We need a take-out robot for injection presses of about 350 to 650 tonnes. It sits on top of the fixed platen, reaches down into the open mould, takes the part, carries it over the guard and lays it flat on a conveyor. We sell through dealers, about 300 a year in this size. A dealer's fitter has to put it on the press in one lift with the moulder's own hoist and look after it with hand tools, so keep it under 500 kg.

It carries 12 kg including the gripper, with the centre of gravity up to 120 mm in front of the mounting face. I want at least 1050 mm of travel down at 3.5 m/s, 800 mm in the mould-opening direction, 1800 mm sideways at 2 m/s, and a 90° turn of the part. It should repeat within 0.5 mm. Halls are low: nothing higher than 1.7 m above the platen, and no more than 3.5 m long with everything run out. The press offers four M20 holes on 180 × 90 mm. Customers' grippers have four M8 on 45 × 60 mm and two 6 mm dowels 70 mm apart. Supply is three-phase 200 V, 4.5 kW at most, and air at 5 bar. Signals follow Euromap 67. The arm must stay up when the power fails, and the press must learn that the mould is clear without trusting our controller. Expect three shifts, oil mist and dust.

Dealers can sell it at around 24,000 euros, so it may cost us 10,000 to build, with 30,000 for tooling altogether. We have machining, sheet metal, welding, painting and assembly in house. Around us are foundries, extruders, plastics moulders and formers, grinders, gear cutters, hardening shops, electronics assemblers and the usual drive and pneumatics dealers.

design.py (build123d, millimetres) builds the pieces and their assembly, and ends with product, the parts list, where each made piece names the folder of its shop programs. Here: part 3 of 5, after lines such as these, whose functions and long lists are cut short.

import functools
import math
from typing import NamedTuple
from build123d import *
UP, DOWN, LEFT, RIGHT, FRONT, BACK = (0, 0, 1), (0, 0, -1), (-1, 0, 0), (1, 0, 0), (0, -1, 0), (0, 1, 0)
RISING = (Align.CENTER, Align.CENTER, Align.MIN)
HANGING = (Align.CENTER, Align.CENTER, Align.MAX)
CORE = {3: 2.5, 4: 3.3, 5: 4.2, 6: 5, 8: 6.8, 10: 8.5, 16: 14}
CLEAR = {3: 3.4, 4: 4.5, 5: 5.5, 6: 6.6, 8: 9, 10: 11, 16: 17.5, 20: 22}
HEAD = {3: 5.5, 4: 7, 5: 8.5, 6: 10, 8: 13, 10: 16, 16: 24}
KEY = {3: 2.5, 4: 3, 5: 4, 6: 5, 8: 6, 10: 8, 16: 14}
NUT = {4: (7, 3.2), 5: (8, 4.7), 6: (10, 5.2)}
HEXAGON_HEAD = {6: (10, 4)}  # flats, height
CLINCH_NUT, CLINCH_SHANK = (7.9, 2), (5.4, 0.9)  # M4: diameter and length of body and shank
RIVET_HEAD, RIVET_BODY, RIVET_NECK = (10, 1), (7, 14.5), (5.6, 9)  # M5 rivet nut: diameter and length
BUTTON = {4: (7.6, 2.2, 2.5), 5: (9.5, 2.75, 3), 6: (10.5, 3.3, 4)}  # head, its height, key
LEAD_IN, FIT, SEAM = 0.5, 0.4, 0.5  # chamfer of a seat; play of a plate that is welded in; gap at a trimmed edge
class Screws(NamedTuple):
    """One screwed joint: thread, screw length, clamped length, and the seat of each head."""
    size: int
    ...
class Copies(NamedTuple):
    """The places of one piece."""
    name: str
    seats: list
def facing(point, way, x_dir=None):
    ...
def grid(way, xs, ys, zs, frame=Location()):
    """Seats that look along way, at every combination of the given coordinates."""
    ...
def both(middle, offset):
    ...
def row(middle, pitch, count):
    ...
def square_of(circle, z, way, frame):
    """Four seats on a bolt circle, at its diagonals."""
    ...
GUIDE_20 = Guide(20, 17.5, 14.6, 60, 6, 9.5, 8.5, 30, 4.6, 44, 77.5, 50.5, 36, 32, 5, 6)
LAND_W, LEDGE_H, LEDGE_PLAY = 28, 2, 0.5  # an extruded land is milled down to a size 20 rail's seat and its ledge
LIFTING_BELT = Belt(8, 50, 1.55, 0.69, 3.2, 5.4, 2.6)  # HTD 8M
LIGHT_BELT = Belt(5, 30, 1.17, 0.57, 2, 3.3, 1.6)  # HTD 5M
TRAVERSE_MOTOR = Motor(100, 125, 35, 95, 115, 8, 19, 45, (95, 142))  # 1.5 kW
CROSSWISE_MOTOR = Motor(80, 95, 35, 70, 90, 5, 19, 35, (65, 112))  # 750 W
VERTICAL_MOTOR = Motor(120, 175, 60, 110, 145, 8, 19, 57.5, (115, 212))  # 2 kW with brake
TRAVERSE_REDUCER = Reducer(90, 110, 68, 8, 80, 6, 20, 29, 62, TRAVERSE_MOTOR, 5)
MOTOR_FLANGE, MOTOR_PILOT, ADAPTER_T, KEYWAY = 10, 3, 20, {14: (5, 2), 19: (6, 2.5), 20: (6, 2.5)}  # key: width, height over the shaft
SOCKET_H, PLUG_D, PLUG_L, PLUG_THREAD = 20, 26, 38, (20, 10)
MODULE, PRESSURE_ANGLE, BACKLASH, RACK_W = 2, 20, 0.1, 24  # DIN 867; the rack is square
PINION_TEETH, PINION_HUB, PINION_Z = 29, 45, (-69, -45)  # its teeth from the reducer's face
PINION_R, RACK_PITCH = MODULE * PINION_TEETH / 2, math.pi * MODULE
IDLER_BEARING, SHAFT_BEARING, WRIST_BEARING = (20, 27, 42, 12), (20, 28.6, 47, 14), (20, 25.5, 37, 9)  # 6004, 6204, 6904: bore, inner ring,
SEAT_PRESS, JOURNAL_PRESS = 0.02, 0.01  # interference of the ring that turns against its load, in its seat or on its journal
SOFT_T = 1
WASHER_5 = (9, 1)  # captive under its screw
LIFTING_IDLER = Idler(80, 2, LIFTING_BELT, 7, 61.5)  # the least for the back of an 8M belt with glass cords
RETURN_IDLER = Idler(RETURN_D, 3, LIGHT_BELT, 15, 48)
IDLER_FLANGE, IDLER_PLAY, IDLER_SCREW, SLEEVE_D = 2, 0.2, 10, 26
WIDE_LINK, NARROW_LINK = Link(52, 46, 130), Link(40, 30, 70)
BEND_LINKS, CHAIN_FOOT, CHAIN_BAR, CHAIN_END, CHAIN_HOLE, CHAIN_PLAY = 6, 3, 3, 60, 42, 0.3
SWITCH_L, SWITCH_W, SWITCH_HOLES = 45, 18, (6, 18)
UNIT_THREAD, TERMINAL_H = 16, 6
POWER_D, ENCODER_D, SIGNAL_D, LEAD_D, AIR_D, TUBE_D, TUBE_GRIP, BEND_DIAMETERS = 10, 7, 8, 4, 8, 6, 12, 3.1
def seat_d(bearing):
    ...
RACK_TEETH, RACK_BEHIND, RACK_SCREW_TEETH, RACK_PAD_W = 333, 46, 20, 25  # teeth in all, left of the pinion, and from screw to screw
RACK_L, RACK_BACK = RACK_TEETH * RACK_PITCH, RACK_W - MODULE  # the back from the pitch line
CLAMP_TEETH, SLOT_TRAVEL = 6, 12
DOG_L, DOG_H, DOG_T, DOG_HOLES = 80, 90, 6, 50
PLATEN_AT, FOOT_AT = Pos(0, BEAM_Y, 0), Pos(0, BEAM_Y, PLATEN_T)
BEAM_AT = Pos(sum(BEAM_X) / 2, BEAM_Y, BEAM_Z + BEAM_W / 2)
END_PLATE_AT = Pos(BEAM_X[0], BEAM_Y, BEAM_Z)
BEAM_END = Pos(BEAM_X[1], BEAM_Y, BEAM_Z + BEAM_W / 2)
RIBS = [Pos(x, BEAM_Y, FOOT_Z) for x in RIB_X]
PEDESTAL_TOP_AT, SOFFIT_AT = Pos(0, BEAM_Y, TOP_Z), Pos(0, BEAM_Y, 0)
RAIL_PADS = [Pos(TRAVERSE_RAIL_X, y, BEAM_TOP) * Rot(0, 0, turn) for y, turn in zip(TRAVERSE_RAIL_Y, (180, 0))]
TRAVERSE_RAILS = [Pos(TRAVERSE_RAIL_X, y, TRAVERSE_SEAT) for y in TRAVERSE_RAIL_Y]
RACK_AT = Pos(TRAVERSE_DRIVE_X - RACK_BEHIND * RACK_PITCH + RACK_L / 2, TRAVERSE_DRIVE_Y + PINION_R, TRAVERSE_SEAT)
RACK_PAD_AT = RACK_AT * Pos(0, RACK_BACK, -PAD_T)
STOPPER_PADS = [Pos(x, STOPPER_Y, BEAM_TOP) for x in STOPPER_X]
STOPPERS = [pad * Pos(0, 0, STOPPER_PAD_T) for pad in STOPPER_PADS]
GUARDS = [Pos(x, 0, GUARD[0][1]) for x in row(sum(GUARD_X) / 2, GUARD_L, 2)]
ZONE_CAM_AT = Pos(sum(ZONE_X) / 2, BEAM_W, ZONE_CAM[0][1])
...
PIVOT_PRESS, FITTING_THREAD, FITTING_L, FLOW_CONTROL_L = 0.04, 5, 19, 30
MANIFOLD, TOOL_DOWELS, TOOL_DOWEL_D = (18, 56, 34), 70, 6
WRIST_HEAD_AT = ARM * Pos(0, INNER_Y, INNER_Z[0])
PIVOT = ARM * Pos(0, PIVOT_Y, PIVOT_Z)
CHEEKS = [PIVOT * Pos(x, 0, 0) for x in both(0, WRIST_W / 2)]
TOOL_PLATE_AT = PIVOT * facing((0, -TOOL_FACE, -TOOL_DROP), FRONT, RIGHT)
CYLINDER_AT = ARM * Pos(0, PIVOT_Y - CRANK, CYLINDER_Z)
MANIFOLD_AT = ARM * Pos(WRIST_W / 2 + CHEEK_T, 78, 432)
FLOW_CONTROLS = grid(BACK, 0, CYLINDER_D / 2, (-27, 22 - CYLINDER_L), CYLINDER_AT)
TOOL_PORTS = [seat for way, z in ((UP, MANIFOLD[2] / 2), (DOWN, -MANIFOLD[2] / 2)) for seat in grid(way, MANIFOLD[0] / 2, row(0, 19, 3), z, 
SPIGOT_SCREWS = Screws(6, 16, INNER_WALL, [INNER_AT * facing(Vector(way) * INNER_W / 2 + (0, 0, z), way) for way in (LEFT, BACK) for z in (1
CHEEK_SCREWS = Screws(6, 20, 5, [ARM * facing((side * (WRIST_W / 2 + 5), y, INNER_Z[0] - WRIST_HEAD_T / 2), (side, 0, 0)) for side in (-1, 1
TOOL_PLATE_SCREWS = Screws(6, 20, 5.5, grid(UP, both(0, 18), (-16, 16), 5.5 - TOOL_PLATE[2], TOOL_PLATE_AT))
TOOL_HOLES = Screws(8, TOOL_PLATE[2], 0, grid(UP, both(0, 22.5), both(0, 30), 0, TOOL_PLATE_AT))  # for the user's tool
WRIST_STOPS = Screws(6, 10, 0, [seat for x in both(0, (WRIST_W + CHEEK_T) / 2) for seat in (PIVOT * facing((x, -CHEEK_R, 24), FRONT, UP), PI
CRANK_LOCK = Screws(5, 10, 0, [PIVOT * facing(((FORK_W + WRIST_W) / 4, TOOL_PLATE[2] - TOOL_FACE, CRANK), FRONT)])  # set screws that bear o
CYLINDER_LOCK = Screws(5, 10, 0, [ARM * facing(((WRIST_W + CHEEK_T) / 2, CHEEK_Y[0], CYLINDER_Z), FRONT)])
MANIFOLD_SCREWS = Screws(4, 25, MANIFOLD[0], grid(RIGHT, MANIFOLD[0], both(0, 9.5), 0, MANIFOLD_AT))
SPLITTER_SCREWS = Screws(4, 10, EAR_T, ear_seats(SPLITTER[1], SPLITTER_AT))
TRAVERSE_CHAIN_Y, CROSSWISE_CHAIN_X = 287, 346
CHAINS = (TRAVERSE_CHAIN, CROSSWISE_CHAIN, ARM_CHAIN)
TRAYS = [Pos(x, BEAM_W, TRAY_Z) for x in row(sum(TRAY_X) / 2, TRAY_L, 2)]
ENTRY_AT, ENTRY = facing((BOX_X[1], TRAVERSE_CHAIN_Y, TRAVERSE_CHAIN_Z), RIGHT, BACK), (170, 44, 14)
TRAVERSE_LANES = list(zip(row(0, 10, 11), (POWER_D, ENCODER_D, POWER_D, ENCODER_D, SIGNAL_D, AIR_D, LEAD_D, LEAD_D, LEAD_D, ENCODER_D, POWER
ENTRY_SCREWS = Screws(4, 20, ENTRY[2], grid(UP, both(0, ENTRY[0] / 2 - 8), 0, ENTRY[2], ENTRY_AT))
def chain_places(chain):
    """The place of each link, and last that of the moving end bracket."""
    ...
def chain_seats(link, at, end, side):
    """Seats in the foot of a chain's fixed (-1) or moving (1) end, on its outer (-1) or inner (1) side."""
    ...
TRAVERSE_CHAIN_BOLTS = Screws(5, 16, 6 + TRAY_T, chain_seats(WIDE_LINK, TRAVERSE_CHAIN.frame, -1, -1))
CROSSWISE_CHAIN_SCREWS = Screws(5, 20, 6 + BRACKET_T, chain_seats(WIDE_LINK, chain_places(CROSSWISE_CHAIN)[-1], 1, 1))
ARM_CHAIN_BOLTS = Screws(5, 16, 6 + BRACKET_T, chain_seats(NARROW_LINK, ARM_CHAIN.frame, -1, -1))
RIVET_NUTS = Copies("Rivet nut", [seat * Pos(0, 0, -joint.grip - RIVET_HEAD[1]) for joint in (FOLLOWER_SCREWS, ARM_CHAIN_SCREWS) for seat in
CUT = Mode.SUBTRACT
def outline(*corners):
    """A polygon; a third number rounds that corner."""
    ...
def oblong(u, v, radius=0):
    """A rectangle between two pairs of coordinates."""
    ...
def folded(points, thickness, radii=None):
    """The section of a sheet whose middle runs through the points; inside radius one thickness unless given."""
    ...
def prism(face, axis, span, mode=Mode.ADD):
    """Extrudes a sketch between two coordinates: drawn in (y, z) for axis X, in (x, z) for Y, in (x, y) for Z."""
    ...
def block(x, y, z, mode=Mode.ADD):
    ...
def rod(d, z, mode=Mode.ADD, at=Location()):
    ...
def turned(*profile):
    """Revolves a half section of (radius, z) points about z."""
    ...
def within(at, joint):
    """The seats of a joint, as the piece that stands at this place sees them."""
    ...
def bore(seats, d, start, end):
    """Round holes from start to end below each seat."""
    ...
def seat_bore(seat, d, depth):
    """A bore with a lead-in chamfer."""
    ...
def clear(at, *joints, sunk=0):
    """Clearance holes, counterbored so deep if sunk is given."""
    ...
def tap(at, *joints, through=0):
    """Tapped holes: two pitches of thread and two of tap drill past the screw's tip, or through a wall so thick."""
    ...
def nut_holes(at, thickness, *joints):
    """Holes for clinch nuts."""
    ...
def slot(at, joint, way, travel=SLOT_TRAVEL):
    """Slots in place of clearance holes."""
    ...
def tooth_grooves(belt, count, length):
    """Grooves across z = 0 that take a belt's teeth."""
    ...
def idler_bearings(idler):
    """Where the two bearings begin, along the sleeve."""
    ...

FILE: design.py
def make_box_shelf():
    with BuildPart() as shelf:
        prism(oblong((0, BOX_SHELF_X[1] - BOX_SHELF_X[0]), (0, BOX_SHELF_Y[1] - BOX_SHELF_Y[0]), 10), "Z", (0, BOX_SHELF_T))
        clear(BOX_SHELF_AT, BOX_SHELF_SCREWS, sunk=BOX_SHELF_T)
        tap(BOX_SHELF_AT, CROSSWISE_CHAIN_SCREWS, JUNCTION_SCREWS, through=BOX_SHELF_T)
        tap(BOX_SHELF_AT, IO_STANDOFFS)
    return shelf.part


def hood_bracket(size):
    """Wall and floor of a box, with a lip at each end for the hood's screws."""
    out, long, high = size
    middle, top, far = BRACKET_T / 2, high - HOOD_T - BRACKET_T / 2, out - HOOD_T - BRACKET_T / 2
    with BuildPart() as bracket:
        prism(folded(((BRACKET_LIP, top), (middle, top), (middle, middle), (far, middle), (far, BRACKET_LIP)), BRACKET_T), "Y", both(0, long / 2 - 4 * HOOD_T))
    return bracket.part

def hood(size):
    """A face with three flanges; the top laps over the sides."""
    out, long, high = size
    middle, relief = HOOD_T / 2, 3 * HOOD_T
    with BuildPart() as cover:
        prism(folded(((0, middle - long / 2), (out - middle, middle - long / 2), (out - middle, long / 2 - middle), (0, long / 2 - middle)), HOOD_T), "Z", (0, high - relief))
        prism(folded(((0, high - middle), (out - middle, high - middle), (out - middle, 0)), HOOD_T), "Y", both(0, long / 2 - relief))
        block((0, out - relief), both(0, long / 2), (high - HOOD_T, high))
        for side in (-1, 1):
            block((0, out - relief), (side * long / 2, side * (long / 2 - HOOD_T)), (0, high - HOOD_T - FIT))
    return cover.part


def make_junction_bracket():
    with BuildPart() as bracket:
        add(hood_bracket(JUNCTION))
        prism(oblong(*JUNCTION_WINDOW, WINDOW_R), "X", (0, BRACKET_T), CUT)
        clear(JUNCTION_AT, CROSSWISE_CHAIN_SCREWS, ARM_CHAIN_BOLTS, JUNCTION_SCREWS, IO_STANDOFFS)
        nut_holes(JUNCTION_AT, BRACKET_T, JUNCTION_HOOD_SCREWS)
    return bracket.part


def make_junction_hood():
    chain = CROSSWISE_CHAIN_X - JUNCTION_AT.position.X
    with BuildPart() as cover:
        add(hood(JUNCTION))
        prism(oblong(both(chain, WIDE_LINK.width / 2 + 1), (-10, CHAIN_NOTCH_Z), 2), "Y", (-JUNCTION[1], 0), CUT)
        prism(oblong(*JUNCTION_OUTLET, WINDOW_R), "Y", (-JUNCTION[1], 0), CUT)
        bore(within(JUNCTION_AT, AIR_FILTER_PORTS), AIR_D + 4, -1, HOOD_T + 1)
        clear(JUNCTION_AT, JUNCTION_HOOD_SCREWS, AIR_FILTER_SCREWS)
    return cover.part


def make_valve_bracket():
    with BuildPart() as bracket:
        add(hood_bracket(VALVE_BOX))
        clear(VALVE_BOX_AT, VALVE_BOX_SCREWS)
        nut_holes(VALVE_BOX_AT, BRACKET_T, VALVE_HOOD_SCREWS, VALVE_SCREWS)
    return bracket.part


def make_valve_hood():
    with BuildPart() as cover:
        add(hood(VALVE_BOX))
        prism(oblong(*VALVE_OUTLET, WINDOW_R), "Y", (-VALVE_BOX[1], 0), CUT)
        clear(VALVE_BOX_AT, VALVE_HOOD_SCREWS)
    return cover.part


def make_belt_hanger():
    with BuildPart() as hanger:
        Box(*BELT_HANGER, align=(Align.MIN, Align.CENTER, Align.MAX))
        clear(BELT_HANGER_AT, CROSSWISE_CLAMP_SCREWS)
        tap(BELT_HANGER_AT, BELT_HANGER_SCREWS)
    return hanger.part


def make_light_clamp():
    with BuildPart() as clamp:
        Box(*LIGHT_CLAMP, align=RISING)
        tooth_grooves(LIGHT_BELT, LIGHT_CLAMP[0] // LIGHT_BELT.pitch, LIGHT_CLAMP[1])
        clear(ANCHOR_CLAMP_AT, ANCHOR_CLAMP_SCREWS)
    return clamp.part


def make_belt_anchor():
    """Holds the front run of the doubling belt to the slide."""
    half, wall, end = LIGHT_CLAMP[1] / 2, -BLOCK_PLATE_W / 2 - HOUSING_T - DOUBLING_X, ANCHOR_REACH + RUN_Y + LIGHT_BELT.back
    with BuildPart() as anchor:
        prism(outline((-half, 0), (-half, -ANCHOR_T), (wall - ANCHOR_T, -ANCHOR_T, 6), (wall - ANCHOR_T, end), (wall, end), (wall, -ANCHOR_T, 6), (half, -ANCHOR_T), (half, 0)), "Z", both(0, LIGHT_CLAMP[0] / 2))
        clear(ANCHOR_AT, ANCHOR_SCREWS)
        tap(ANCHOR_AT, ANCHOR_CLAMP_SCREWS, through=ANCHOR_T)
    return anchor.part


# ================================================================ Telescopic arm
def stage_section():
    """A box with a boss in each corner, and a land and a rib for each rail; 6063 extrusion."""
    side, face, boss_x, boss_y = STAGE_W / 2 - STAGE_WALL, STAGE_D / 2 - STAGE_WALL, STAGE_W / 2 - STAGE_BOSS, STAGE_D / 2 - STAGE_BOSS
    quarter = [(side, boss_y), (boss_x, boss_y), (boss_x, face), (STAGE_RIB[0] / 2, face), (STAGE_RIB[0] / 2, STAGE_D / 2 - STAGE_RIB[1])]
    half = quarter + [(-x, y) for x, y in reversed(quarter)]
    with BuildSketch() as section:
        RectangleRounded(STAGE_W, STAGE_D, 2)
        Rectangle(LAND_W, STAGE_D + 2 * LEDGE_H)
        add(outline(*[(x, y, 1.5) for x, y in half], *[(-x, -y, 1.5) for x, y in half]), mode=CUT)
    return section.sketch


def make_middle_stage():
    length = (0, STAGE_Z[1] - STAGE_Z[0])
    with BuildPart() as stage:
        prism(stage_section(), "Z", length)
        for side in (-1, 1):  # each rail's seat is milled, and leaves a ledge at its left
            block((-GUIDE_20.width / 2, LAND_W), (side * STAGE_D / 2, side * STAGE_D), length, CUT)
        tap(STAGE_AT, STAGE_RAIL_SCREWS, through=STAGE_RIB[1])
        tap(STAGE_AT, ARM_END_SCREWS)
    return stage.part


def arm_end(at):
    with BuildPart() as end:
        block(both(0, STAGE_W / 2), (END_LIP_Y, STAGE_D / 2), (0, END_BLOCK_H))
        block(both(0, STAGE_W / 2), (END_LIP_Y, END_BLOCK_Y), (0, END_BLOCK_H - END_LIP), CUT)
        for x, y in END_POCKETS:
            prism(oblong(x, y, 6.5), "Z", (END_BLOCK_H - END_POCKET_DEPTH, END_BLOCK_H), CUT)
        clear(at, ARM_END_SCREWS, sunk=END_BLOCK_H)
        clear(at, LIFTING_DRAW_SCREWS)
        tap(at, GRIP_SCREWS, STAGE_BUFFERS)
    return end.part


def make_end_block():
    """Head of the middle stage; its idler sits in a slot."""
    with BuildPart() as head:
        add(arm_end(ARM_ENDS[0]))
        slot(ARM_ENDS[0], Screws(IDLER_SCREW, 0, STAGE_W / 2, DOUBLING_IDLERS[1:]), UP)
    return head.part


def make_foot_block():
    """Foot of the middle stage; its ear stops the inner stage while both blocks are still on their rail."""
    (near, far), (front, back), side, rear = *CATCH_EAR, STAGE_W / 2, STAGE_D / 2
    with BuildPart() as foot:
        add(arm_end(ARM_ENDS[1]))
        prism(outline((side, 0), (side, front, CATCH_R), (far, front, 3), (far, back, 3), (near, back, 3), (near, rear, CATCH_R), (-side / 2, rear), (-side / 2, rear - 1), (side - 1, rear - 1), (side - 1, 0)), "Z", (0, CATCH_EAR_T))
        tap(ARM_ENDS[1], DOUBLING_IDLER_SCREWS, through=STAGE_W / 2)
    return foot.part


def make_grip_block():
    web = END_BLOCK_Y - LAND_Y
    with BuildPart() as grip:
        Box(GRIP_BLOCK_L, GRIP_BLOCK_W, web + GRIP_CHEEK, align=RISING)
        block(both(0, GRIP_BLOCK_L), both(0, (STAGE_W + GRIP_PLAY) / 2), (web, web + GRIP_CHEEK), CUT)
        tooth_grooves(LIFTING_BELT, CLAMP_TEETH, GRIP_BLOCK_W)
        slot(GRIP_BLOCKS[0], GRIP_SCREWS, RIGHT, GRIP_TRAVEL)
        tap(GRIP_BLOCKS[0], PRESSURE_SCREWS, LIFTING_DRAW_SCREWS._replace(length=LIFTING_DRAW_SCREWS.length + GRIP_TRAVEL / 2))
        bore(within(GRIP_BLOCKS[0], PRESSURE_SCREWS), CLEAR[PRESSURE_SCREWS.size], 0, PRESSURE_SCREWS.grip + LIFTING_BELT.depth + 1)
    return grip.part


def make_pressure_plate():
    with BuildPart() as plate:
        prism(oblong(both(0, PRESSURE_L / 2), both(0, GRIP_BLOCK_W / 2), 3), "Z", (0, PRESSURE_T))
        clear(PRESSURE_PLATES[0], PRESSURE_SCREWS)
    return plate.part


def make_tension_nut():
    with BuildPart() as nut:
        Box(*TENSION_NUT, align=(Align.MIN, Align.CENTER, Align.CENTER))
        tap(TENSION_NUT_AT, DOUBLING_IDLER_SCREWS)
        tap(TENSION_NUT_AT, JACK_SCREW, through=JACK_SCREW.length)
    return nut.part


def make_inner_stage():
    with BuildPart() as tube:
        with BuildSketch():
            Rectangle(INNER_W, INNER_W)
            Rectangle(INNER_W - 2 * INNER_WALL, INNER_W - 2 * INNER_WALL, mode=CUT)
        extrude(amount=INNER_Z[1] - INNER_Z[0])
        clear(INNER_AT, INNER_BLOCK_SCREWS, SPIGOT_SCREWS)
        bore(within(INNER_AT, RIVET_NUTS), RIVET_BODY[0], 0, INNER_WALL)
        bore(within(INNER_AT, INNER_BLOCK_SCREWS), ACCESS_D, -INNER_W, -INNER_W / 2)  # for the screws and their key
        tap(INNER_AT, DUCT_SCREWS, TUBE_CLAMP_SCREWS, ARM_DOG_SCREWS, through=INNER_WALL)
    return tube.part


def make_belt_follower():
    """Holds the rear run of the doubling belt to the inner stage, and carries the stage's buffer."""
    half, wall, belt = LIGHT_CLAMP[1] / 2, -INNER_W / 2 - RIVET_HEAD[1] - DOUBLING_X, RUN_Y + LIGHT_BELT.back
    end, boss, low = FOLLOWER_REACH - belt, FOLLOWER_BOSS - belt, -LIGHT_CLAMP[0] / 2
    with BuildPart() as follower:
        prism(outline((-half, 0), (half, 0), (wall, ANCHOR_T), (wall, end), (wall - ANCHOR_T, end), (wall - ANCHOR_T, boss, 10.5), (-5, boss), (-half, ANCHOR_T)), "Z", (low, low + FOLLOWER_H))
        clear(FOLLOWER_AT, FOLLOWER_SCREWS)
        tap(FOLLOWER_AT, FOLLOWER_CLAMP_SCREWS, CATCH_BUFFER)
    return follower.part


def make_duct():
    side, out = (INNER_W + DUCT_T) / 2, TUBE_CLAMP[0] + CLAMP_CAP_T + DUCT_T / 2
    with BuildPart() as duct:
        prism(folded(((-DUCT_LEG, side), (out, side), (out, DUCT_T - side), (DUCT_T, DUCT_T - side)), DUCT_T), "Z", (0, DUCT_Z[1] - DUCT_Z[0]))
        clear(DUCT_AT, DUCT_SCREWS)
    return duct.part


def make_tube_clamp():
    (depth, width), top = TUBE_CHANNEL, TUBE_CLAMP[0]
    with BuildPart() as clamp:
        Box(*TUBE_CLAMP, align=(Align.MIN, Align.CENTER, Align.CENTER))
        block((top - depth, top), both(0, width / 2), both(0, TUBE_CLAMP[2]), CUT)
        clear(TUBE_CLAMP_AT, TUBE_CLAMP_SCREWS)
    return clamp.part


def make_clamp_cap():
    with BuildPart() as cap:
        prism(oblong(both(0, TUBE_CLAMP[1] / 2), both(0, TUBE_CLAMP[2] / 2), 2), "Z", (0, CLAMP_CAP_T))
        clear(CLAMP_CAP_AT, TUBE_CLAMP_SCREWS)
    return cap.part


def make_arm_dog():
    with BuildPart() as dog:
        prism(oblong(both(0, ARM_DOG[0] / 2), both(0, ARM_DOG[1] / 2), 5), "Z", (0, DOG_T))
        clear(ARM_DOG_AT, ARM_DOG_SCREWS)
    return dog.part


# ================================================================ Wrist
def make_wrist_head():
    wall = INNER_W / 2 - INNER_WALL
    with BuildPart() as head:
        block(both(0, WRIST_W / 2), [y - INNER_Y for y in WRIST_HEAD_Y], (-WRIST_HEAD_T, 0))
        prism(oblong((-wall, wall - SPIGOT_PLAY), (SPIGOT_PLAY - wall, wall), 4), "Z", (0, SPIGOT_L))
        chamfer(head.faces().sort_by(Axis.Z)[-1].edges(), LEAD_IN)
        tap(WRIST_HEAD_AT, SPIGOT_SCREWS, CHEEK_SCREWS)
    return head.part


def cheek(k, side):
    (front, back), top, step = [y - PIVOT_Y for y in CHEEK_Y], INNER_Z[0] - PIVOT_Z, CHEEK_STEP - PIVOT_Z
    inside = facing((0, 0, 0), (-side, 0, 0))
    with BuildPart() as plate:
        prism(outline((-CHEEK_R, -CHEEK_R, CHEEK_R), (back, -CHEEK_R, 5), (back, top), (front, top), (front, step, 5), (-CHEEK_R, step, 8)), "X", (0, side * CHEEK_T))
        seat_bore(inside, seat_d(WRIST_BEARING), WRIST_BEARING[3])
        bore([inside], WRIST_BEARING[2] - 3, 0, CHEEK_T)
        bore([Pos(0, -CRANK, CYLINDER_Z - PIVOT_Z) * inside], PIN_D, 0, CHEEK_T)
        clear(CHEEKS[k], CHEEK_SCREWS, sunk=CHEEK_T)
        tap(CHEEKS[k], WRIST_STOPS)
        tap(CHEEKS[k], CYLINDER_LOCK, through=PIVOT_Y - CRANK - CHEEK_Y[0])
        tap(CHEEKS[k], (SPLITTER_SCREWS, MANIFOLD_SCREWS)[k], through=CHEEK_T)
    return plate.part


def make_left_cheek():
    return cheek(0, -1)


def make_right_cheek():
    return cheek(1, 1)


def make_pivot_shaft():
    journal, seat, half, hub = (PIVOT_D + JOURNAL_PRESS) / 2, (PIVOT_D + PIVOT_PRESS) / 2, WRIST_W / 2 + WRIST_BEARING[3], WRIST_W / 2 - SHIM_T
    with BuildPart() as shaft:
        turned((0, -half), (journal - LEAD_IN, -half), (journal, LEAD_IN - half), (journal, -hub), (seat, LEAD_IN - hub),
               (seat, hub - LEAD_IN), (journal, hub), (journal, half - LEAD_IN), (journal - LEAD_IN, half), (0, half))
    return shaft.part


def make_tool_block():
    """Hub, crank and seat of the tool plate in one."""
    face, half = TOOL_PLATE[2] - TOOL_FACE, WRIST_W / 2 - SHIM_T
    with BuildPart() as crank:
        prism(outline((face, -TOOL_SEAT), (-CRANK, -TOOL_SEAT, 10), (HUB_R, -HUB_R, HUB_R), (HUB_R, HUB_R / 2, HUB_R), (FORK_R / 2 - CRANK, CRANK + FORK_R, FORK_R), (face, CRANK + FORK_R, FORK_R / 2)), "X", both(0, half))
        block(both(0, FORK_W / 2), (face, HUB_R), (CRANK - FORK_R - 2, CRANK + FORK_R), CUT)
        seat_bore(facing((half, 0, 0), RIGHT), PIVOT_D, 2 * half)
        bore([facing((half, -CRANK, CRANK), RIGHT)], PIN_D, 0, 2 * half)
        tap(PIVOT, TOOL_PLATE_SCREWS)
        tap(PIVOT, CRANK_LOCK, through=-face - CRANK)
    return crank.part


def make_tool_plate():
    with BuildPart() as plate:
        prism(oblong(both(0, TOOL_PLATE[0] / 2), both(0, TOOL_PLATE[1] / 2), 3), "Z", (-TOOL_PLATE[2], 0))
        clear(TOOL_PLATE_AT, TOOL_PLATE_SCREWS, sunk=TOOL_PLATE[2])
        tap(TOOL_PLATE_AT, TOOL_HOLES, through=TOOL_PLATE[2])
        bore(grid(UP, both(0, TOOL_DOWELS / 2), 0, 0), TOOL_DOWEL_D, 0, TOOL_PLATE[2])
    return plate.part


def make_manifold():
    with BuildPart() as manifold:
        Box(*MANIFOLD, align=(Align.MIN, Align.CENTER, Align.CENTER))
        ports = Screws(6, FITTING_THREAD, 0, TOOL_PORTS)
        tap(MANIFOLD_AT, ports)
        bore(within(MANIFOLD_AT, ports), CORE[ports.size], 0, MANIFOLD[2])
        clear(MANIFOLD_AT, MANIFOLD_SCREWS)
    return manifold.part


# ================================================================ Bought: fasteners and small parts
def hex_socket(key, top, depth):
    with BuildSketch(Plane.XY.offset(top)) as socket:
        RegularPolygon(key / 2, 6, major_radius=False)
    extrude(socket.sketch, amount=-depth, mode=CUT)


def shank(size, length):
    tip = 0.12 * size
    return (0, -length), (size / 2 - tip, -length), (size / 2, tip - length), (size / 2, 0)


def ring(bore_d, d, thickness):
    with BuildPart() as washer:
        rod(d, (0, thickness))
        rod(bore_d, (0, thickness), CUT)
    return washer.part


@functools.cache
def cap_screw(size, length):
    """ISO 4762"""
    with BuildPart() as screw:
        turned(*shank(size, length), (HEAD[size] / 2, 0), (HEAD[size] / 2, 0.9 * size), (HEAD[size] / 2 - 0.08 * size, size), (0, size))
        hex_socket(KEY[size], size, 0.55 * size)
    return screw.part


@functools.cache
def button_screw(size, length):
    """ISO 7380"""
    head, height, key = BUTTON[size]
    with BuildPart() as screw:
        turned(*shank(size, length), (head / 2, 0), (head / 2, 0.15 * height), (0.42 * head, 0.55 * height), (0.2 * head, height), (0, height))
        hex_socket(key, height, 0.6 * height)
    return screw.part


def hexagon(flats, z):
    with BuildSketch() as section:
        RegularPolygon(flats / 2, 6, major_radius=False)
    prism(section.sketch, "Z", z)


def hexagon_screw(size, length):
    """ISO 4017, threaded to the head"""
    flats, height = HEXAGON_HEAD[size]
    with BuildPart() as screw:
        turned(*shank(size, length), (0, 0))
        hexagon(flats, (0, height))
    return screw.part


def make_washer_screw():
    """DIN 6900: a cap screw whose washer can't come off."""
    with BuildPart() as screw:
        add(cap_screw(INNER_BLOCK_SCREWS.size, INNER_BLOCK_SCREWS.length))
        rod(WASHER_5[0], (-WASHER_5[1], 0))
    return screw.part


def hex_nut(size):
    """ISO 4032"""
    flats, height = NUT[size]
    with BuildPart() as nut:
        hexagon(flats, (0, height))
        rod(size, (0, height), CUT)
    return nut.part


def make_set_screw():
    """ISO 4026"""
    with BuildPart() as screw:
        turned(*shank(CRANK_LOCK.size, CRANK_LOCK.length), (0, 0))
        hex_socket(CRANK_LOCK.size / 2, 0, 3)
    return screw.part


def make_clinch_nut():
    with BuildPart() as nut:
        rod(CLINCH_NUT[0], (0, CLINCH_NUT[1]))
        rod(CLINCH_SHANK[0], (-CLINCH_SHANK[1], 0))
        rod(COVER_SCREWS.size, (-CLINCH_SHANK[1], CLINCH_NUT[1]), CUT)
    return nut.part


def make_rivet_nut():
    """It is set from outside the tube; its folded neck is left out"""
    with BuildPart() as nut:
        rod(RIVET_HEAD[0], (0, RIVET_HEAD[1]))
        rod(RIVET_BODY[0], (-RIVET_BODY[1], 0))
        rod(RIVET_NECK[0], (-RIVET_NECK[1], RIVET_HEAD[1]), CUT)
        rod(FOLLOWER_SCREWS.size, (-RIVET_BODY[1], 0), CUT)
    return nut.part


def make_wrist_stop():
    """A hardened stop bolt, set by its lock nut; the cylinder's cushions slow the flap before it."""
    (flats, height), reach = NUT[WRIST_STOPS.size], TOOL_FACE - TOOL_PLATE[2] - CHEEK_R
    with BuildPart() as stop:
        turned(*shank(WRIST_STOPS.size, WRIST_STOPS.length), (WRIST_STOPS.size / 2, reach), (0, reach))
        hexagon(flats, (0, height))
        hexagon(flats, (reach - 7, reach - 3))
        rod(flats - 1, (reach - 3, reach))
    return stop.part


def edge_trim(window, axis, sheet, bottom=0):
    """A rubber channel on the edge of a cable way, in a sheet between two coordinates; it ends at the level bottom."""
    grown = lambda by: oblong(*[(low - by, high + by) for low, high in window], WINDOW_R + by)
    outside = (sheet[0] - TRIM_WALL, sheet[1] + TRIM_WALL)
    with BuildPart() as trim:
        prism(grown(TRIM_LIP), axis, outside)
        prism(grown(TRIM_LIP + 1) - grown(0), axis, sheet, CUT)
        prism(grown(-TRIM_WALL), axis, outside, CUT)
        split(bisect_by=Plane.XY.offset(bottom), keep=Keep.TOP)
    return trim.part


def make_window_trim():
    return edge_trim(JUNCTION_WINDOW, "X", (0, BRACKET_T))


def make_junction_trim():
    return edge_trim(JUNCTION_OUTLET, "Y", (-JUNCTION[1] / 2, HOOD_T - JUNCTION[1] / 2), CHAIN_NOTCH_Z)


def make_valve_trim():
    return edge_trim(VALVE_OUTLET, "Y", (-VALVE_BOX[1] / 2, HOOD_T - VALVE_BOX[1] / 2), 1)


def dowel(d, length):
    """ISO 2338"""
    tip = d / 10
    with BuildPart() as pin:
        turned((0, 0), (d / 2 - tip, 0), (d / 2, tip), (d / 2, length - tip), (d / 2 - tip, length), (0, length))
    return pin.part


def eye_bolt(eye):
    with BuildPart() as bolt:
        turned(*shank(eye.size, eye.length), (eye.collar / 2, 0), (eye.collar / 2, 0.45 * eye.collar_h), (0.3 * eye.size, eye.collar_h), (0, eye.collar_h))
        with Locations(facing((0, 0, eye.height - eye.outside / 2), FRONT, RIGHT)):
            Torus((eye.outside + eye.inside) / 4, (eye.outside - eye.inside) / 4)
    return bolt.part


def standoff(stud, flats, height, thread):
    with BuildPart() as post:
        hexagon(flats, (0, height))
        rod(stud.size, (-stud.length, 0))
        rod(stud.size, (height - thread, height), CUT)
    return post.part


def make_key():
    """DIN 6885 A"""
    width = KEYWAY[SHAFT_BEARING[0]][0]
    with BuildPart() as key:
        with BuildSketch():
            SlotOverall(KEY_L, width)
        extrude(amount=width)
    return key.part


def rubber_buffer(size):
    width, height, stud, length = size
    with BuildPart() as buffer:
        turned(*shank(stud, length), (width / 2, 0), (width / 2, height, width / 10), (0, height))
    return buffer.part


def inner_ring(bearing):
    return ring(bearing[0], bearing[1], bearing[3])


def outer_ring(bearing):
    """With the balls and seals that fill the gap."""
    return ring(bearing[1] + 0.1, bearing[2], bearing[3])


def push_in(length):
    """An M6 fitting for 6 mm tube."""
    with BuildPart() as fitting:
        hexagon(12, (0, 8))
        rod(6, (-FITTING_THREAD, 0))
        rod(11, (8, length))
        rod(3, (-FITTING_THREAD, length), CUT)
        rod(TUBE_D, (length - TUBE_GRIP, length), CUT)
    return fitting.part


# ================================================================ Bought: guides, belts and drives
def rail_section(guide, play=0):
    side, waist, high = guide.width / 2 + play, guide.waist / 2 + play, guide.height
    half = [(side, -play), (side, 0.45 * high), (waist, 0.58 * high), (waist, 0.68 * high), (side, 0.8 * high), (side, 0.95 * high + play), (side - 0.05 * high, high + play)]
    return outline(*half, *[(-u, v) for u, v in reversed(half)])


def profile_rail(guide, length):
    seats = rail_seats(guide, length, [Location()])
    with BuildPart() as rail:
        prism(rail_section(guide), "X", both(0, length / 2))
        bore(seats, guide.hole, 0, guide.height)
        bore(seats, guide.head, -guide.sink, 0)
    return rail.part


def ball_block(guide):
    with BuildPart() as carriage:
        block(both(0, guide.steel_l / 2), both(0, guide.block_w / 2), (guide.gap, guide.top))
        block(both(0, guide.block_l / 2), both(0, guide.block_w / 2 - 1), (guide.gap, guide.top - 1.5))  # end caps and wipers
        prism(rail_section(guide, 0.15), "X", both(0, guide.block_l / 2), CUT)
        bore(block_seats(guide, 0, [Location()]), guide.thread, 0, guide.deep)
    return carriage.part


def tooth(belt, point, way):
    """The corners of a tooth that stands to the left of the pitch line."""
    left = Vector(0, 0, 1).cross(way)
    return [point + way * along + left * (belt.land + out) for along, out in ((-belt.root / 2, 0), (-belt.tip / 2, belt.depth), (belt.tip / 2, belt.depth), (belt.root / 2, 0))]


def teeth_along(belt, line, distances):
    return [corner for s in distances for corner in tooth(belt, line @ (s / line.length), line % (s / line.length))]


def belt_run(belt, span):
    """An open belt between the outer ends of its two clamps, whose middles lie the span apart."""
    end = CLAMP_TEETH * belt.pitch / 2
    line = Edge.make_line((-end, 0), (span + end, 0))
    teeth = teeth_along(belt, line, [(k + 0.5) * belt.pitch for k in range(round(line.length / belt.pitch))])
    with BuildPart() as run:
        prism(outline((-end, belt.land), (-end, -belt.back), (span + end, -belt.back), (span + end, belt.land), *[(p.X, p.Y) for p in reversed(teeth)]), "Z", both(0, belt.width / 2))
    return run.part


def belt_bight(pulley, idler, rise):
    """The part of an open belt that the idlers lead round the drive pulley; it travels along the run."""
    belt, radius = pulley.belt, pulley.belt.radius(pulley.teeth)
    small, level = idler.d / 2 + belt.back, rise - idler.d / 2

    def course(out):
        with BuildLine() as line:
            CenterArc((-radius - small, level), small - out, 90, -90)
            Line((-radius - out, level), (-radius - out, 0))
            CenterArc((0, 0), radius + out, 180, 180)
            Line((radius + out, 0), (radius + out, level))
            CenterArc((radius + small, level), small - out, 180, -90)
        return Wire(line.edges())

    line, back = course(0), course(belt.back)
    line, back = [wire if (wire @ 0).X < 0 else Wire([e.reversed() for e in reversed(wire.order_edges())]) for wire in (line, back)]
    last = (line.length + math.pi * radius) / 2
    teeth = teeth_along(belt, line, [s for k in range(-pulley.teeth, pulley.teeth) if 0 < (s := last + (k + 0.5) * belt.pitch) < line.length])
    with BuildPart() as bight:
        extrude(Face(Wire([*back.edges(), *Wire.make_polygon([back @ 0, *teeth, back @ 1], close=False).edges()])), amount=belt.width / 2, both=True)
        block(both(0, 4 * radius), (rise - 0.1, 2 * rise), both(0, belt.width), CUT)
    return bight.part


def belt_loop(belt, first, second, centres):
    """A belt round pulleys of so many teeth, the second at x = centres."""
    lean = math.degrees(math.asin((belt.radius(first) - belt.radius(second)) / centres))

    def course(out):
        near, far = belt.radius(first) + out, belt.radius(second) + out
        arcs = [Edge.make_circle(near, Plane.XY, 180, 270 + lean), Pos(centres, 0) * Edge.make_circle(far, Plane.XY, lean - 90, 90 - lean), Edge.make_circle(near, Plane.XY, 90 - lean, 180)]
        return [arcs[0], Edge.make_line(arcs[0] @ 1, arcs[1] @ 0), arcs[1], Edge.make_line(arcs[1] @ 1, arcs[2] @ 0), arcs[2]]

    edges, teeth, start = course(0), [], 0
    length = sum(edge.length for edge in edges)
    count = round(length / belt.pitch)
    for edge in edges:
        teeth += teeth_along(belt, edge, [s for k in range(count) if 0 <= (s := (k + 0.5) * length / count - start) < edge.length])
        start += edge.length
    with BuildPart() as loop:
        extrude(Pos(0, 0, -belt.width / 2) * Face(Wire(course(belt.back)), [Wire.make_polygon(teeth)]), amount=belt.width, dir=UP)
    return loop.part


def keyed(d, z, key=None, mode=Mode.ADD):
    """A shaft with its key toward +x, or the bore and keyway for it."""
    width, proud = KEYWAY[d]
    rod(d, z, mode)
    block((0, d / 2 + proud + 0.3 * (mode == CUT)), both(0, width / 2), key or z, mode)


def timing_pulley(pulley):
    belt, (low, high) = pulley.belt, pulley.rim
    radius, flange = belt.radius(pulley.teeth), 2 * pulley.flanged
    rim = radius - belt.land
    groove = ((rim, -belt.root / 2 - 0.3), (rim - belt.depth - 0.2, -belt.tip / 2 - 0.2), (rim - belt.depth - 0.2, belt.tip / 2 + 0.2), (rim, belt.root / 2 + 0.3))
    groove = [(math.sqrt(r * r - across * across), across) for r, across in groove]
    with BuildPart() as wheel:
        prism(outline(*[tuple(Vector(corner).rotate(Axis.Z, (k + 0.5) * 360 / pulley.teeth))[:2] for k in range(pulley.teeth) for corner in groove]), "Z", (low + flange, high - flange))
        if pulley.flanged:
            for z in ((low, low + flange), (high - flange, high)):
                rod(round(2 * radius + 6), z)
        if radius > 60:  # a web between hub and rim
            for z in ((low, -3), (3, high)):
                add(Pos(0, 0, z[0]) * ring(HUB_D + 16, 2 * rim - 16, z[1] - z[0]), mode=CUT)
        if pulley.hub[0] > low:  # room for the end washer and its screw
            rod(HUB_D, (low, pulley.hub[0]), CUT)
        if pulley.hub[1] < high:
            rod(HUB_D, (pulley.hub[1], high), CUT)
        rod(HUB_D, pulley.hub)
        keyed(pulley.bore, pulley.hub, mode=CUT)
    return wheel.part


def make_rack():
    """Its origin lies under the middle of the pitch line; the teeth point to -y."""
    slope, half = math.tan(math.radians(PRESSURE_ANGLE)), RACK_PITCH / 4
    flanks = [(side * (half + y * slope), y) for side, y in ((-1, 1.25 * MODULE), (-1, -MODULE), (1, -MODULE), (1, 1.25 * MODULE))]
    teeth = [(middle + x, y) for middle in row(0, RACK_PITCH, RACK_TEETH) for x, y in flanks]
    with BuildPart() as rack:
        prism(outline((-RACK_L / 2, RACK_BACK), (-RACK_L / 2, 1.25 * MODULE), *teeth, (RACK_L / 2, 1.25 * MODULE), (RACK_L / 2, RACK_BACK)), "Z", (0, RACK_W))
        clear(RACK_AT, RACK_SCREWS, sunk=RACK_W)
    return rack.part

def make_pinion():
    """Its origin lies on the reducer's face; one tooth points to +y."""
    base, root, tip = PINION_R * math.cos(math.radians(PRESSURE_ANGLE)), PINION_R - 1.25 * MODULE, PINION_R + MODULE
    involute = lambda r: math.sqrt((r / base) ** 2 - 1) - math.acos(base / r)
    half = lambda r: (RACK_PITCH / 2 - BACKLASH) / (2 * PINION_R) + involute(PINION_R) - involute(max(r, base))
    flank = lambda r, side: (r * math.cos(half(r)), side * r * math.sin(half(r)))
    hub = (-TRAVERSE_REDUCER.reach - 0.5, -TRAVERSE_REDUCER.shoulder)
    with BuildSketch() as one_tooth:
        with BuildLine():
            for side in (-1, 1):
                Line(flank(root - 1, side), flank(base, side))
                ThreePointArc(flank(base, side), flank(PINION_R, side), flank(tip, side))
            Line(flank(root - 1, -1), flank(root - 1, 1))
            ThreePointArc(flank(tip, -1), (tip, 0), flank(tip, 1))
        make_face()
    with BuildSketch() as teeth:
        Circle(root)
        with PolarLocations(0, PINION_TEETH, 90):
            add(one_tooth.sketch)
    with BuildPart() as pinion:
        prism(teeth.sketch, "Z", PINION_Z)
        rod(PINION_HUB, hub)
        rod(HUB_D, (PINION_Z[0], hub[0]), CUT)  # room for the end washer and its screw
        keyed(TRAVERSE_REDUCER.shaft, hub, mode=CUT)
    return pinion.part


def motor_sockets(motor, at=Location()):
    """The power and the encoder socket."""
    return grid(RIGHT, motor.square / 2 + SOCKET_H, 0, motor.plugs, at)


def rotor_room(motor):
    return motor.square * 0.5, (20, motor.body - 15)


def motor_case(motor):
    half, end = motor.square / 2, motor.body + motor.encoder
    with BuildPart() as case:
        prism(oblong(both(0, half), both(0, half), 6), "Z", (0, MOTOR_FLANGE))
        with BuildSketch(Plane.XY.offset(MOTOR_FLANGE)) as body:
            Rectangle(motor.square, motor.square)
            Rectangle(*[motor.circle - HEAD[motor.screw] - 2] * 2, rotation=45, mode=Mode.INTERSECT)
        extrude(amount=motor.body - MOTOR_FLANGE)
        rod(motor.square - 14, (motor.body, end))
        fillet(case.faces().sort_by(Axis.Z)[-1].edges(), 4)
        rod(motor.pilot, (-MOTOR_PILOT, 0))
        for seat, width in zip(motor_sockets(motor), (44, PLUG_D)):
            with Locations(seat):
                Box(width, width, half, align=HANGING)
            rod(PLUG_THREAD[0], (0, PLUG_THREAD[1]), at=seat)
        bore(square_of(motor.circle, MOTOR_FLANGE, UP, Location()), CLEAR[motor.screw], 0, MOTOR_FLANGE)
        d, (low, high) = rotor_room(motor)
        rod(d + 1, (low - 0.1, high + 0.1), CUT)
        rod(motor.shaft + 5.1, (-MOTOR_PILOT, low), CUT)
    return case.part


def motor_rotor(motor, collar=MOTOR_PILOT, end_screw=None):
    d, room = rotor_room(motor)
    with BuildPart() as rotor:
        rod(d, room)
        rod(motor.shaft + 5, (-collar, room[0]))
        keyed(motor.shaft, (-motor.reach, -collar), (3 - motor.reach, -collar - 3))
        if end_screw:
            tap(VERTICAL_ROTOR_AT, end_screw)
    return rotor.part


def make_motor_plug():
    with BuildPart() as plug:
        turned((PLUG_THREAD[0] / 2, 0), (PLUG_D / 2, 0), (PLUG_D / 2, 18), (10, 20), (10, PLUG_L - 6), (8, PLUG_L), (0, PLUG_L), (0, PLUG_THREAD[1] + 1), (PLUG_THREAD[0] / 2, PLUG_THREAD[1] + 1))
    return plug.part


def planet_room(reducer):
    """Diameter and span of the planet carrier, and of the input's collar above it."""
    top = reducer.length - reducer.motor.reach - 5
    return reducer.d - 24, (18, top - 1), (top, reducer.length - ADAPTER_T)


def reducer_case(reducer):
    motor, (d, carrier, collar) = reducer.motor, planet_room(reducer)
    with BuildPart() as case:
        rod(reducer.d, (0, reducer.length - ADAPTER_T))
        prism(oblong(both(0, motor.square / 2), both(0, motor.square / 2), 6), "Z", (reducer.length - ADAPTER_T, reducer.length))
        rod(reducer.pilot, (-reducer.nose, 0))
        rod(motor.pilot, (reducer.length - MOTOR_PILOT - 1, reducer.length), CUT)
        rod(d + 1, (carrier[0] - 0.1, collar[1] + 0.1), CUT)
        rod(motor.shaft + 11.1, (collar[1], reducer.length), CUT)
        rod(reducer.shaft + 6.1, (-reducer.nose, carrier[0]), CUT)
        bore(square_of(reducer.circle, 0, DOWN, Location()), reducer.screw, 0, UNIT_THREAD)
        bore(square_of(motor.circle, reducer.length, UP, Location()), motor.screw, 0, UNIT_THREAD + 2)
    return case.part


def reducer_input(reducer):
    motor, (d, _, collar) = reducer.motor, planet_room(reducer)
    with BuildPart() as sleeve:
        rod(d, (collar[0] - 0.9, collar[1]))
        rod(motor.shaft + 11, (collar[1], reducer.length - MOTOR_PILOT - 1))
        keyed(motor.shaft, (reducer.length - motor.reach, reducer.length), mode=CUT)
    return sleeve.part


def reducer_output(reducer, end_screw, at):
    d, carrier, _ = planet_room(reducer)
    with BuildPart() as shaft:
        rod(d, carrier)
        rod(reducer.shaft + 6, (-reducer.shoulder, carrier[0]))
        keyed(reducer.shaft, (-reducer.reach, -reducer.shoulder), (2 - reducer.reach, -reducer.shoulder - 2))
        tap(at, end_screw)
    return shaft.part


def make_cylinder_barrel():
    """63 mm bore, 90 mm stroke and 1 mm beyond each stop; the origin is the rear eye."""
    side, (low, high) = both(0, CYLINDER_D / 2), CYLINDER_ROOM
    with BuildPart() as barrel:
        rod(2 * FORK_R, both(0, WRIST_W / 2 - 0.2), at=facing((0, 0, 0), RIGHT))
        block(both(0, FORK_R), both(0, FORK_R), (-18, 0))
        for z in ((high, -18), (-CYLINDER_L, low)):
            prism(oblong(side, side, 6), "Z", z)
        rod(CYLINDER_D, CYLINDER_ROOM)
        rod(CYLINDER_BORE, CYLINDER_ROOM, CUT)
        rod(ROD_D + 0.1, (-CYLINDER_L, low), CUT)
        rod(PIN_D + 0.05, both(0, WRIST_W), CUT, facing((0, 0, 0), RIGHT))
        for port, end in zip(FLOW_CONTROLS, (high, low)):
            seat = CYLINDER_AT.inverse() * port
            bore([seat], 6, 0, FITTING_THREAD + 2)
            bore([seat], 3, 0, 9)
            rod(3, (seat.position.Z, end), CUT, Pos(0, CYLINDER_D / 2 - 8, 0))
    return barrel.part


def make_cylinder_rod():
    (low, high), eye = CYLINDER_ROOM, facing((0, 0, PIVOT_Z + CRANK - CYLINDER_Z), RIGHT)
    with BuildPart() as piston:
        rod(CYLINDER_BORE - 0.1, (low + 2 * CRANK + 1, high - 1))
        rod(ROD_D, (eye.position.Z, high - 1))
        rod(2 * FORK_R, both(0, FORK_W / 2 - 0.2), at=eye)
        rod(PIN_D + 0.05, both(0, FORK_W), CUT, eye)
    return piston.part


# ================================================================ Bought: electrics, air and energy chains
def wall_unit(size):
    """A unit on two ears, with a raised terminal block over nearly its whole face."""
    width, height, depth = size[:3]
    with BuildPart() as unit:
        Box(width, height + 2 * EAR, EAR_T, align=RISING)
        prism(oblong(both(0, width / 2), both(0, height / 2), 2), "Z", (EAR_T, depth - TERMINAL_H))
        block(both(0, width / 2 - 3), both(0, height / 2 - 4), (depth - TERMINAL_H, depth))
        bore(ear_seats(height, Location()), CLEAR[5], 0, EAR_T)
    return unit.part


def make_braking_resistor():
    d, length, place = RESISTOR_GLAND
    with BuildPart() as resistor:
        add(wall_unit(RESISTOR))
        rod(d, (-length, 0), at=Pos(0, place, 0))
    return resistor.part


def hinge_half(side):
    """The lower (-1) half of a bullet hinge with its pin and ring, or the upper (1) one."""
    with BuildPart() as half:
        rod(HINGE_D, (HINGE_RING / 2, side * HINGE_L / 2))
        fillet(half.edges().filter_by(GeomType.CIRCLE).sort_by(lambda edge: side * edge.center().Z)[-1], HINGE_D / 3)
        if side < 0:
            turned((0, 0), (HINGE_PIN / 2, 0), (HINGE_PIN / 2, HINGE_LIFT - 1), (HINGE_PIN / 2 - 1, HINGE_LIFT), (0, HINGE_LIFT))
        else:
            rod(HINGE_PIN + 0.2, (0, HINGE_LIFT + 1), CUT)
    return half.part


def make_latch_housing():
    length, width, thickness = LATCH
    with BuildPart() as housing:
        prism(oblong(both(0, length / 2), both(0, width / 2), 6), "Z", (-BOX_T - thickness, -BOX_T))
        rod(LATCH_TONGUE[1], (-BOX_T, DOOR_D + DOOR_GAP - BOX_T))
        rod(LATCH_SPINDLE + 0.1, (-BOX_T - thickness, DOOR_D + DOOR_GAP), CUT)
        clear(LATCH_AT, LATCH_SCREWS)
    return housing.part


def make_latch_cam():
    """A square key turns it; its tongue reaches behind the wrap's lip, and a ramp draws the door in."""
    (reach, width, thickness), lip, face = LATCH_TONGUE, DOOR_D + DOOR_GAP, -BOX_T - LATCH[2]
    with BuildPart() as cam:
        rod(LATCH_SPINDLE, (face - 1, lip))
        rod(width, (lip - BOX_T + 0.1, lip))
        prism(oblong((-reach, width / 2), both(0, width / 2), 6), "Z", (lip, lip + thickness))
        for side in (-1, 1):
            prism(outline((side * width / 6, lip), (side * width / 2, lip), (side * width / 2, lip + thickness - 1)), "X", (-reach, -width / 2), CUT)
        rod(LATCH_SPINDLE + 4, (face - 3, face - 0.1))
        block(both(0, 4), both(0, 4), (face - 3, 0), CUT)
    return cam.part


def make_door_gasket():
    frame = lambda inset: oblong((inset, BOX_D - inset), (inset, BOX_H - inset), GASKET_EDGE + 2 * GASKET_W - inset)
    with BuildPart() as gasket:
        prism(frame(GASKET_EDGE) - frame(GASKET_EDGE + GASKET_W), "X", (BOX_T, DOOR_D + DOOR_GAP + GASKET_SQUEEZE))
    return gasket.part


def make_outlet_filter():
    length, height, thickness = FILTER
    with BuildPart() as frame:
        prism(oblong(both(0, length / 2), both(0, height / 2), 4), "Z", (0, thickness))
        prism(oblong(both(0, length / 2 - FILTER_RIM), both(0, height / 2 - FILTER_RIM), 2), "Z", (0, thickness), CUT)
        tap(FILTER_AT, FILTER_SCREWS, through=thickness)
    return frame.part


def make_box_socket():
    with BuildPart() as socket:
        prism(oblong(both(0, SOCKET_L / 2), both(0, SOCKET_W / 2), 4), "Z", (0, BOX_SOCKET_SCREWS.grip))
        prism(oblong(both(0, SOCKET_L / 2 - 12), both(0, SOCKET_W / 2), 4), "Z", (0, SOCKET_OUT))
        prism(oblong(both(0, SOCKET_CUT[0] / 2 - 1), both(0, SOCKET_CUT[1] / 2 - 1), 2), "Z", (-12, 0))
        prism(oblong(both(0, SOCKET_CUT[0] / 2 - 1), both(0, SOCKET_CUT[1] / 2), 2), "Z", (SOCKET_OUT - 10, SOCKET_OUT), CUT)
        clear(BOX_SOCKETS[0], BOX_SOCKET_SCREWS)
    return socket.part


def make_fan():
    with BuildPart() as fan:
        prism(oblong(both(0, FAN_SIZE / 2), both(0, FAN_SIZE / 2), 6), "Z", (0, FAN_T))
        rod(FAN_SIZE - 6, (0, FAN_T), CUT)
        rod(FAN_SIZE / 3, (2, FAN_T))
        with Locations((0, 0, FAN_T - 3)):
            with PolarLocations(FAN_SIZE / 4, 4):
                Box(FAN_SIZE / 2 - 2, 5, 3, align=RISING)
        tap(FAN_AT, FAN_SCREWS, through=FAN_T)
    return fan.part


def make_earth_lug():
    width, length, thickness = EARTH_LUG
    with BuildPart() as lug:
        prism(oblong(both(0, width / 2), (width / 2 - length, width / 2), 4), "Z", (0, thickness))
        block(both(0, 3), (width / 2 - length, -width), (0, 6))
        clear(PANEL_LUGS[0], EARTH_SCREWS)
    return lug.part


def make_main_switch():
    with BuildPart() as switch:
        prism(oblong(both(0, 32), both(0, 32), 5), "Z", (0, MAIN_SWITCH_SCREWS.grip))
        rod(MAIN_SWITCH_D, (-50, 14))
        block(both(0, 5), both(0, 22), (14, 32))
        clear(MAIN_SWITCH_AT, MAIN_SWITCH_SCREWS)
    return switch.part


def make_cable_entry():
    with BuildPart() as entry:
        prism(oblong(both(0, ENTRY[0] / 2), both(0, ENTRY[1] / 2), 5), "Z", (0, ENTRY[2]))
        for lane, d in TRAVERSE_LANES:
            bore(grid(UP, lane, 0, ENTRY[2]), d + 0.2, 0, ENTRY[2])
        clear(ENTRY_AT, ENTRY_SCREWS)
    return entry.part


def make_switch():
    with BuildPart() as switch:
        prism(oblong((0, SWITCH_L), both(0, SWITCH_W / 2), 2), "Z", (0, SWITCH_W))
        clear(ARM_UP_SWITCH, ARM_UP_SWITCH_SCREWS)
    return switch.part


def make_air_filter():
    """An elbow filter with a hanging bowl."""
    with BuildPart() as air:
        prism(oblong((-55, 15), (-24, 9), 4), "Z", (0, EAR_T))
        prism(oblong((-62, 42), both(0, 9), 8), "Z", (0, 22))
        rod(18, (0, 78), at=facing((32, 0, 12), FRONT))
        for port in within(AIR_FILTER_AT, AIR_FILTER_PORTS):
            bore([port], AIR_D, -TUBE_GRIP, 0)
        clear(AIR_FILTER_AT, AIR_FILTER_SCREWS)
    return air.part


def chain_body(link, start, end):
    """Side walls from start to end; returns half the link's width and the thickness of one cheek."""
    half, high, cheek_t = link.width / 2, both(0, link.height / 2), link.height / 10
    for side in (-1, 1):
        block((start, end), (side * half, side * (half - 2 * cheek_t - CHAIN_PLAY)), high)
    return half, cheek_t


def chain_ears(link, x, outer):
    """Outer cheeks with holes, or inner cheeks with studs, round the pin at x."""
    half, cheek_t, pin = link.width / 2, link.height / 10, facing((x, 0, 0), BACK)
    for side in (-1, 1):
        outside, inside = (side * half, side * (half - cheek_t)), (side * (half - cheek_t - CHAIN_PLAY), side * (half - 2 * cheek_t - CHAIN_PLAY))
        gap = (outside[1], inside[1]) if outer else (outside[0], inside[0])
        rod(link.height + 2 * CHAIN_PLAY, gap, CUT, pin)
        rod(link.height, outside if outer else inside, at=pin)
        rod(link.height / 3 + CHAIN_PLAY * outer, (outside[0], inside[0]), CUT if outer else Mode.ADD, pin)


def chain_link(link):
    gap, high = link.height / 6, link.height / 2
    with BuildPart() as part:
        half, cheek_t = chain_body(link, gap, link.pitch - gap)
        chain_ears(link, 0, True)
        chain_ears(link, link.pitch, False)
        inside = half - 2 * cheek_t - CHAIN_PLAY
        for x, z in (((gap, link.pitch - gap), (high - CHAIN_BAR, high)), ((gap / 4, link.pitch - gap / 4), (-high, CHAIN_BAR - high))):
            block(x, both(0, inside - CHAIN_PLAY), z)
            block((link.pitch / 2, link.pitch - gap), both(0, inside), z)
    return part.part


def chain_end(link, end, side, foot=CHAIN_FOOT):
    """The bracket at a chain's fixed (-1) or moving (1) end, with its foot on the outer (-1) or inner (1) side."""
    high = link.height / 2
    with BuildPart() as bracket:
        half, _ = chain_body(link, end * link.height / 6, end * CHAIN_END)
        chain_ears(link, 0, end > 0)
        block((end * (high + 1), end * CHAIN_END), both(0, half), (side * (high - CHAIN_BAR), side * (high + foot)))
        bore(chain_seats(link, Location(), end, side), CLEAR[5], 0, CHAIN_BAR + foot)
    return bracket.part


# ================================================================ Where each copy stands, by the body that it moves with
def one(name, at):
    return Copies(name, [at])


def under(joint, thickness):
    """The places of a joint's washers."""
    return [seat * Pos(0, 0, -thickness) for seat in joint.seats]


def nuts(joint):
    return Copies(f"Nut M{joint.size}", [seat * Pos(0, 0, -joint.grip) * Rot(180, 0, 0) for seat in joint.seats])


def clinched(joint, thickness):
    """A joint's clinch nuts, behind a sheet so thick."""
    return Copies("Clinch nut", nuts(joint._replace(grip=joint.grip + thickness)).seats)


def bearings_of(idler, at):
    return [at * Pos(0, 0, z) for z in idler_bearings(idler)]


def idler_stands(kind, idler, places):
    return [Copies(f"{kind} sleeve", places), Copies(f"{kind} spacer", places), Copies("6004 inner ring", [seat for at in places for seat in bearings_of(idler, at)]),
            Copies("Washer 10", [at * Pos(0, 0, idler.sleeve) for at in places])]


def chain_link_name(chain):
    return "Wide chain link" if chain.link == WIDE_LINK else "Narrow chain link"


# joint: kind, sizes, place, and the body that it stands on
IDLERS = {
    "tip idler": ("Return", RETURN_IDLER, TIP_IDLER, "carriage"),
    **{f"lifting idler {k + 1}": ("Lifting", LIFTING_IDLER, at, "slide") for k, at in enumerate(LIFTING_IDLERS)},
    **{f"doubling idler {k + 1}": ("Return", RETURN_IDLER, at, "middle stage") for k, at in enumerate(DOUBLING_IDLERS)},
}
SHAFT_BEARINGS = [SHAFT_AT * Pos(0, 0, z) for z in (-SPACER_X, BLOCK_PLATE_W / 2)]
SHAFT_KEYS = [SHAFT_AT * facing((SHAFT_BEARING[0] / 2 + KEYWAY[20][1] - KEYWAY[20][0], 0, z), RIGHT, UP) for z in KEY_X]
WRIST_BEARINGS = [PIVOT * facing((side * WRIST_W / 2, 0, 0), (side, 0, 0)) for side in (-1, 1)]
CYLINDER_PIN_L, CRANK_PIN_L = 90, 60
TRAVERSE_PLUGS, CROSSWISE_PLUGS = motor_sockets(TRAVERSE_MOTOR, TRAVERSE_MOTOR_AT), motor_sockets(CROSSWISE_MOTOR, CROSSWISE_MOTOR_AT)
VERTICAL_PLUGS = motor_sockets(VERTICAL_MOTOR, VERTICAL_MOTOR_AT)
CROSSWISE_KEYS_AT = CROSSWISE_DRIVE_AT * Rot(0, 0, 90)
CAP_WASHERS, NOSE_WASHERS = Copies("Soft washer 4", under(CAP_SCREWS, SOFT_T)), Copies("Soft washer 5", under(NOSE_SCREWS, SOFT_T))
COVER_WASHERS = Copies("Soft washer 4", under(COVER_SCREWS, SOFT_T))
CLINCH_NUTS = {
    "Box wrap": [clinched(joint, BOX_T) for joint in (RESISTOR_SCREWS, BOX_SOCKET_SCREWS, MAIN_SWITCH_SCREWS, ENTRY_SCREWS)], "Box door": [clinched(LATCH_SCREWS, BOX_T)],
    "Cover stay": [clinched(COVER_SCREWS, STAY_T)],
    "Junction bracket": [clinched(JUNCTION_HOOD_SCREWS, BRACKET_T)], "Valve bracket": [clinched(joint, BRACKET_T) for joint in (VALVE_HOOD_SCREWS, VALVE_SCREWS)]}
WASHER_SCREWS, SPACERS = Copies("Washer screw", INNER_BLOCK_SCREWS.seats), Copies("Panel spacer", PANEL_SPACERS.seats)
BEAM_EYES, FRAME_EYE = [Copies("Heavy eye bolt", ROOT_EYE.seats), Copies("Eye bolt", END_EYE.seats)], Copies("Eye bolt", TIP_EYE.seats)
DOOR_BOND, WRAP_BOND = [BOND_SCREWS._replace(seats=[seat]) for seat in BOND_SCREWS.seats]
FIXED_ENDS = [one(f"{chain.name} fixed end", chain.frame) for chain in CHAINS]
MOVING_ENDS = [one(f"{chain.name} moving end", chain_places(chain)[-1]) for chain in CHAINS]

LAYOUT = {
    "base": [
        one("Platen adapter", PLATEN_AT), one("Foot", FOOT_AT), one("Pedestal front", PEDESTAL_SIDES[0]), one("Pedestal back", PEDESTAL_SIDES[1]), Copies("Pedestal rib", RIBS),
        one("Soffit", SOFFIT_AT), one("Pedestal top", PEDESTAL_TOP_AT), one("Beam", BEAM_AT), one("End plate", END_PLATE_AT), one("Plug plate", BEAM_END),
        Copies("Rail pad", RAIL_PADS), one("Rack pad", RACK_PAD_AT), one("Root pad", STOPPER_PADS[0]), one("Stopper pad", STOPPER_PADS[1]), Copies("Traverse rail", TRAVERSE_RAILS),
        one("Rack", RACK_AT), Copies("Stopper", STOPPERS), *BEAM_EYES, one("Beam cap", BEAM_END),
        Copies("Rail guard", GUARDS), Copies("Chain tray", TRAYS), one("Zone cam", ZONE_CAM_AT), one("Air panel", AIR_PANEL_AT), FIXED_ENDS[0],
        FOOT_BOLTS, FOOT_DOWELS, TRAVERSE_RAIL_SCREWS, RACK_SCREWS, STOPPER_SCREWS, GUARD_SCREWS, TRAY_SCREWS, ZONE_CAM_SCREWS,
        AIR_PANEL_SCREWS, AIR_UNIT_SCREWS, CAP_SCREWS, CAP_WASHERS, TRAVERSE_CHAIN_BOLTS, nuts(TRAVERSE_CHAIN_BOLTS),
        Copies("Hanger bar", HANGERS), one("Box wrap", BOX_AT), Copies("Box end", BOX_ENDS), Copies("Lower hinge", HINGES), one("Mounting panel", PANEL_AT),
        SPACERS, *[one(name, unit[3]) for name, unit in MODULES.items()], Copies("Contactor", CONTACTORS), Copies("Braking resistor", RESISTORS),
        one("Press board", PRESS_BOARD_AT), Copies("Standoff", PRESS_STANDOFFS.seats), Copies("Box socket", BOX_SOCKETS), one("Fan", FAN_AT),
        one("Main switch", MAIN_SWITCH_AT), one("Cable entry", ENTRY_AT), Copies("Earth lug", PANEL_LUGS + BOND_LUGS[1:]), *CLINCH_NUTS["Box wrap"],
        HANGER_SCREWS, BOX_PILOTS, BOX_SCREWS, PANEL_SCREWS, RESISTOR_SCREWS, BOX_SOCKET_SCREWS, FAN_SCREWS, MAIN_SWITCH_SCREWS, MODULE_SCREWS, PRESS_BOARD_SCREWS, ENTRY_SCREWS,
        EARTH_SCREWS, nuts(EARTH_SCREWS), WRAP_BOND, nuts(WRAP_BOND)],
    "door": [
        one("Box door", DOOR_AT), one("Door gasket", DOOR_AT), Copies("Upper hinge", HINGES), one("Latch housing", LATCH_AT), one("Outlet filter", FILTER_AT),
        one("Earth lug", BOND_LUGS[0]), LATCH_SCREWS, *CLINCH_NUTS["Box door"], FILTER_SCREWS, DOOR_BOND, nuts(DOOR_BOND)],
    "latch": [one("Latch cam", LATCH_AT)],
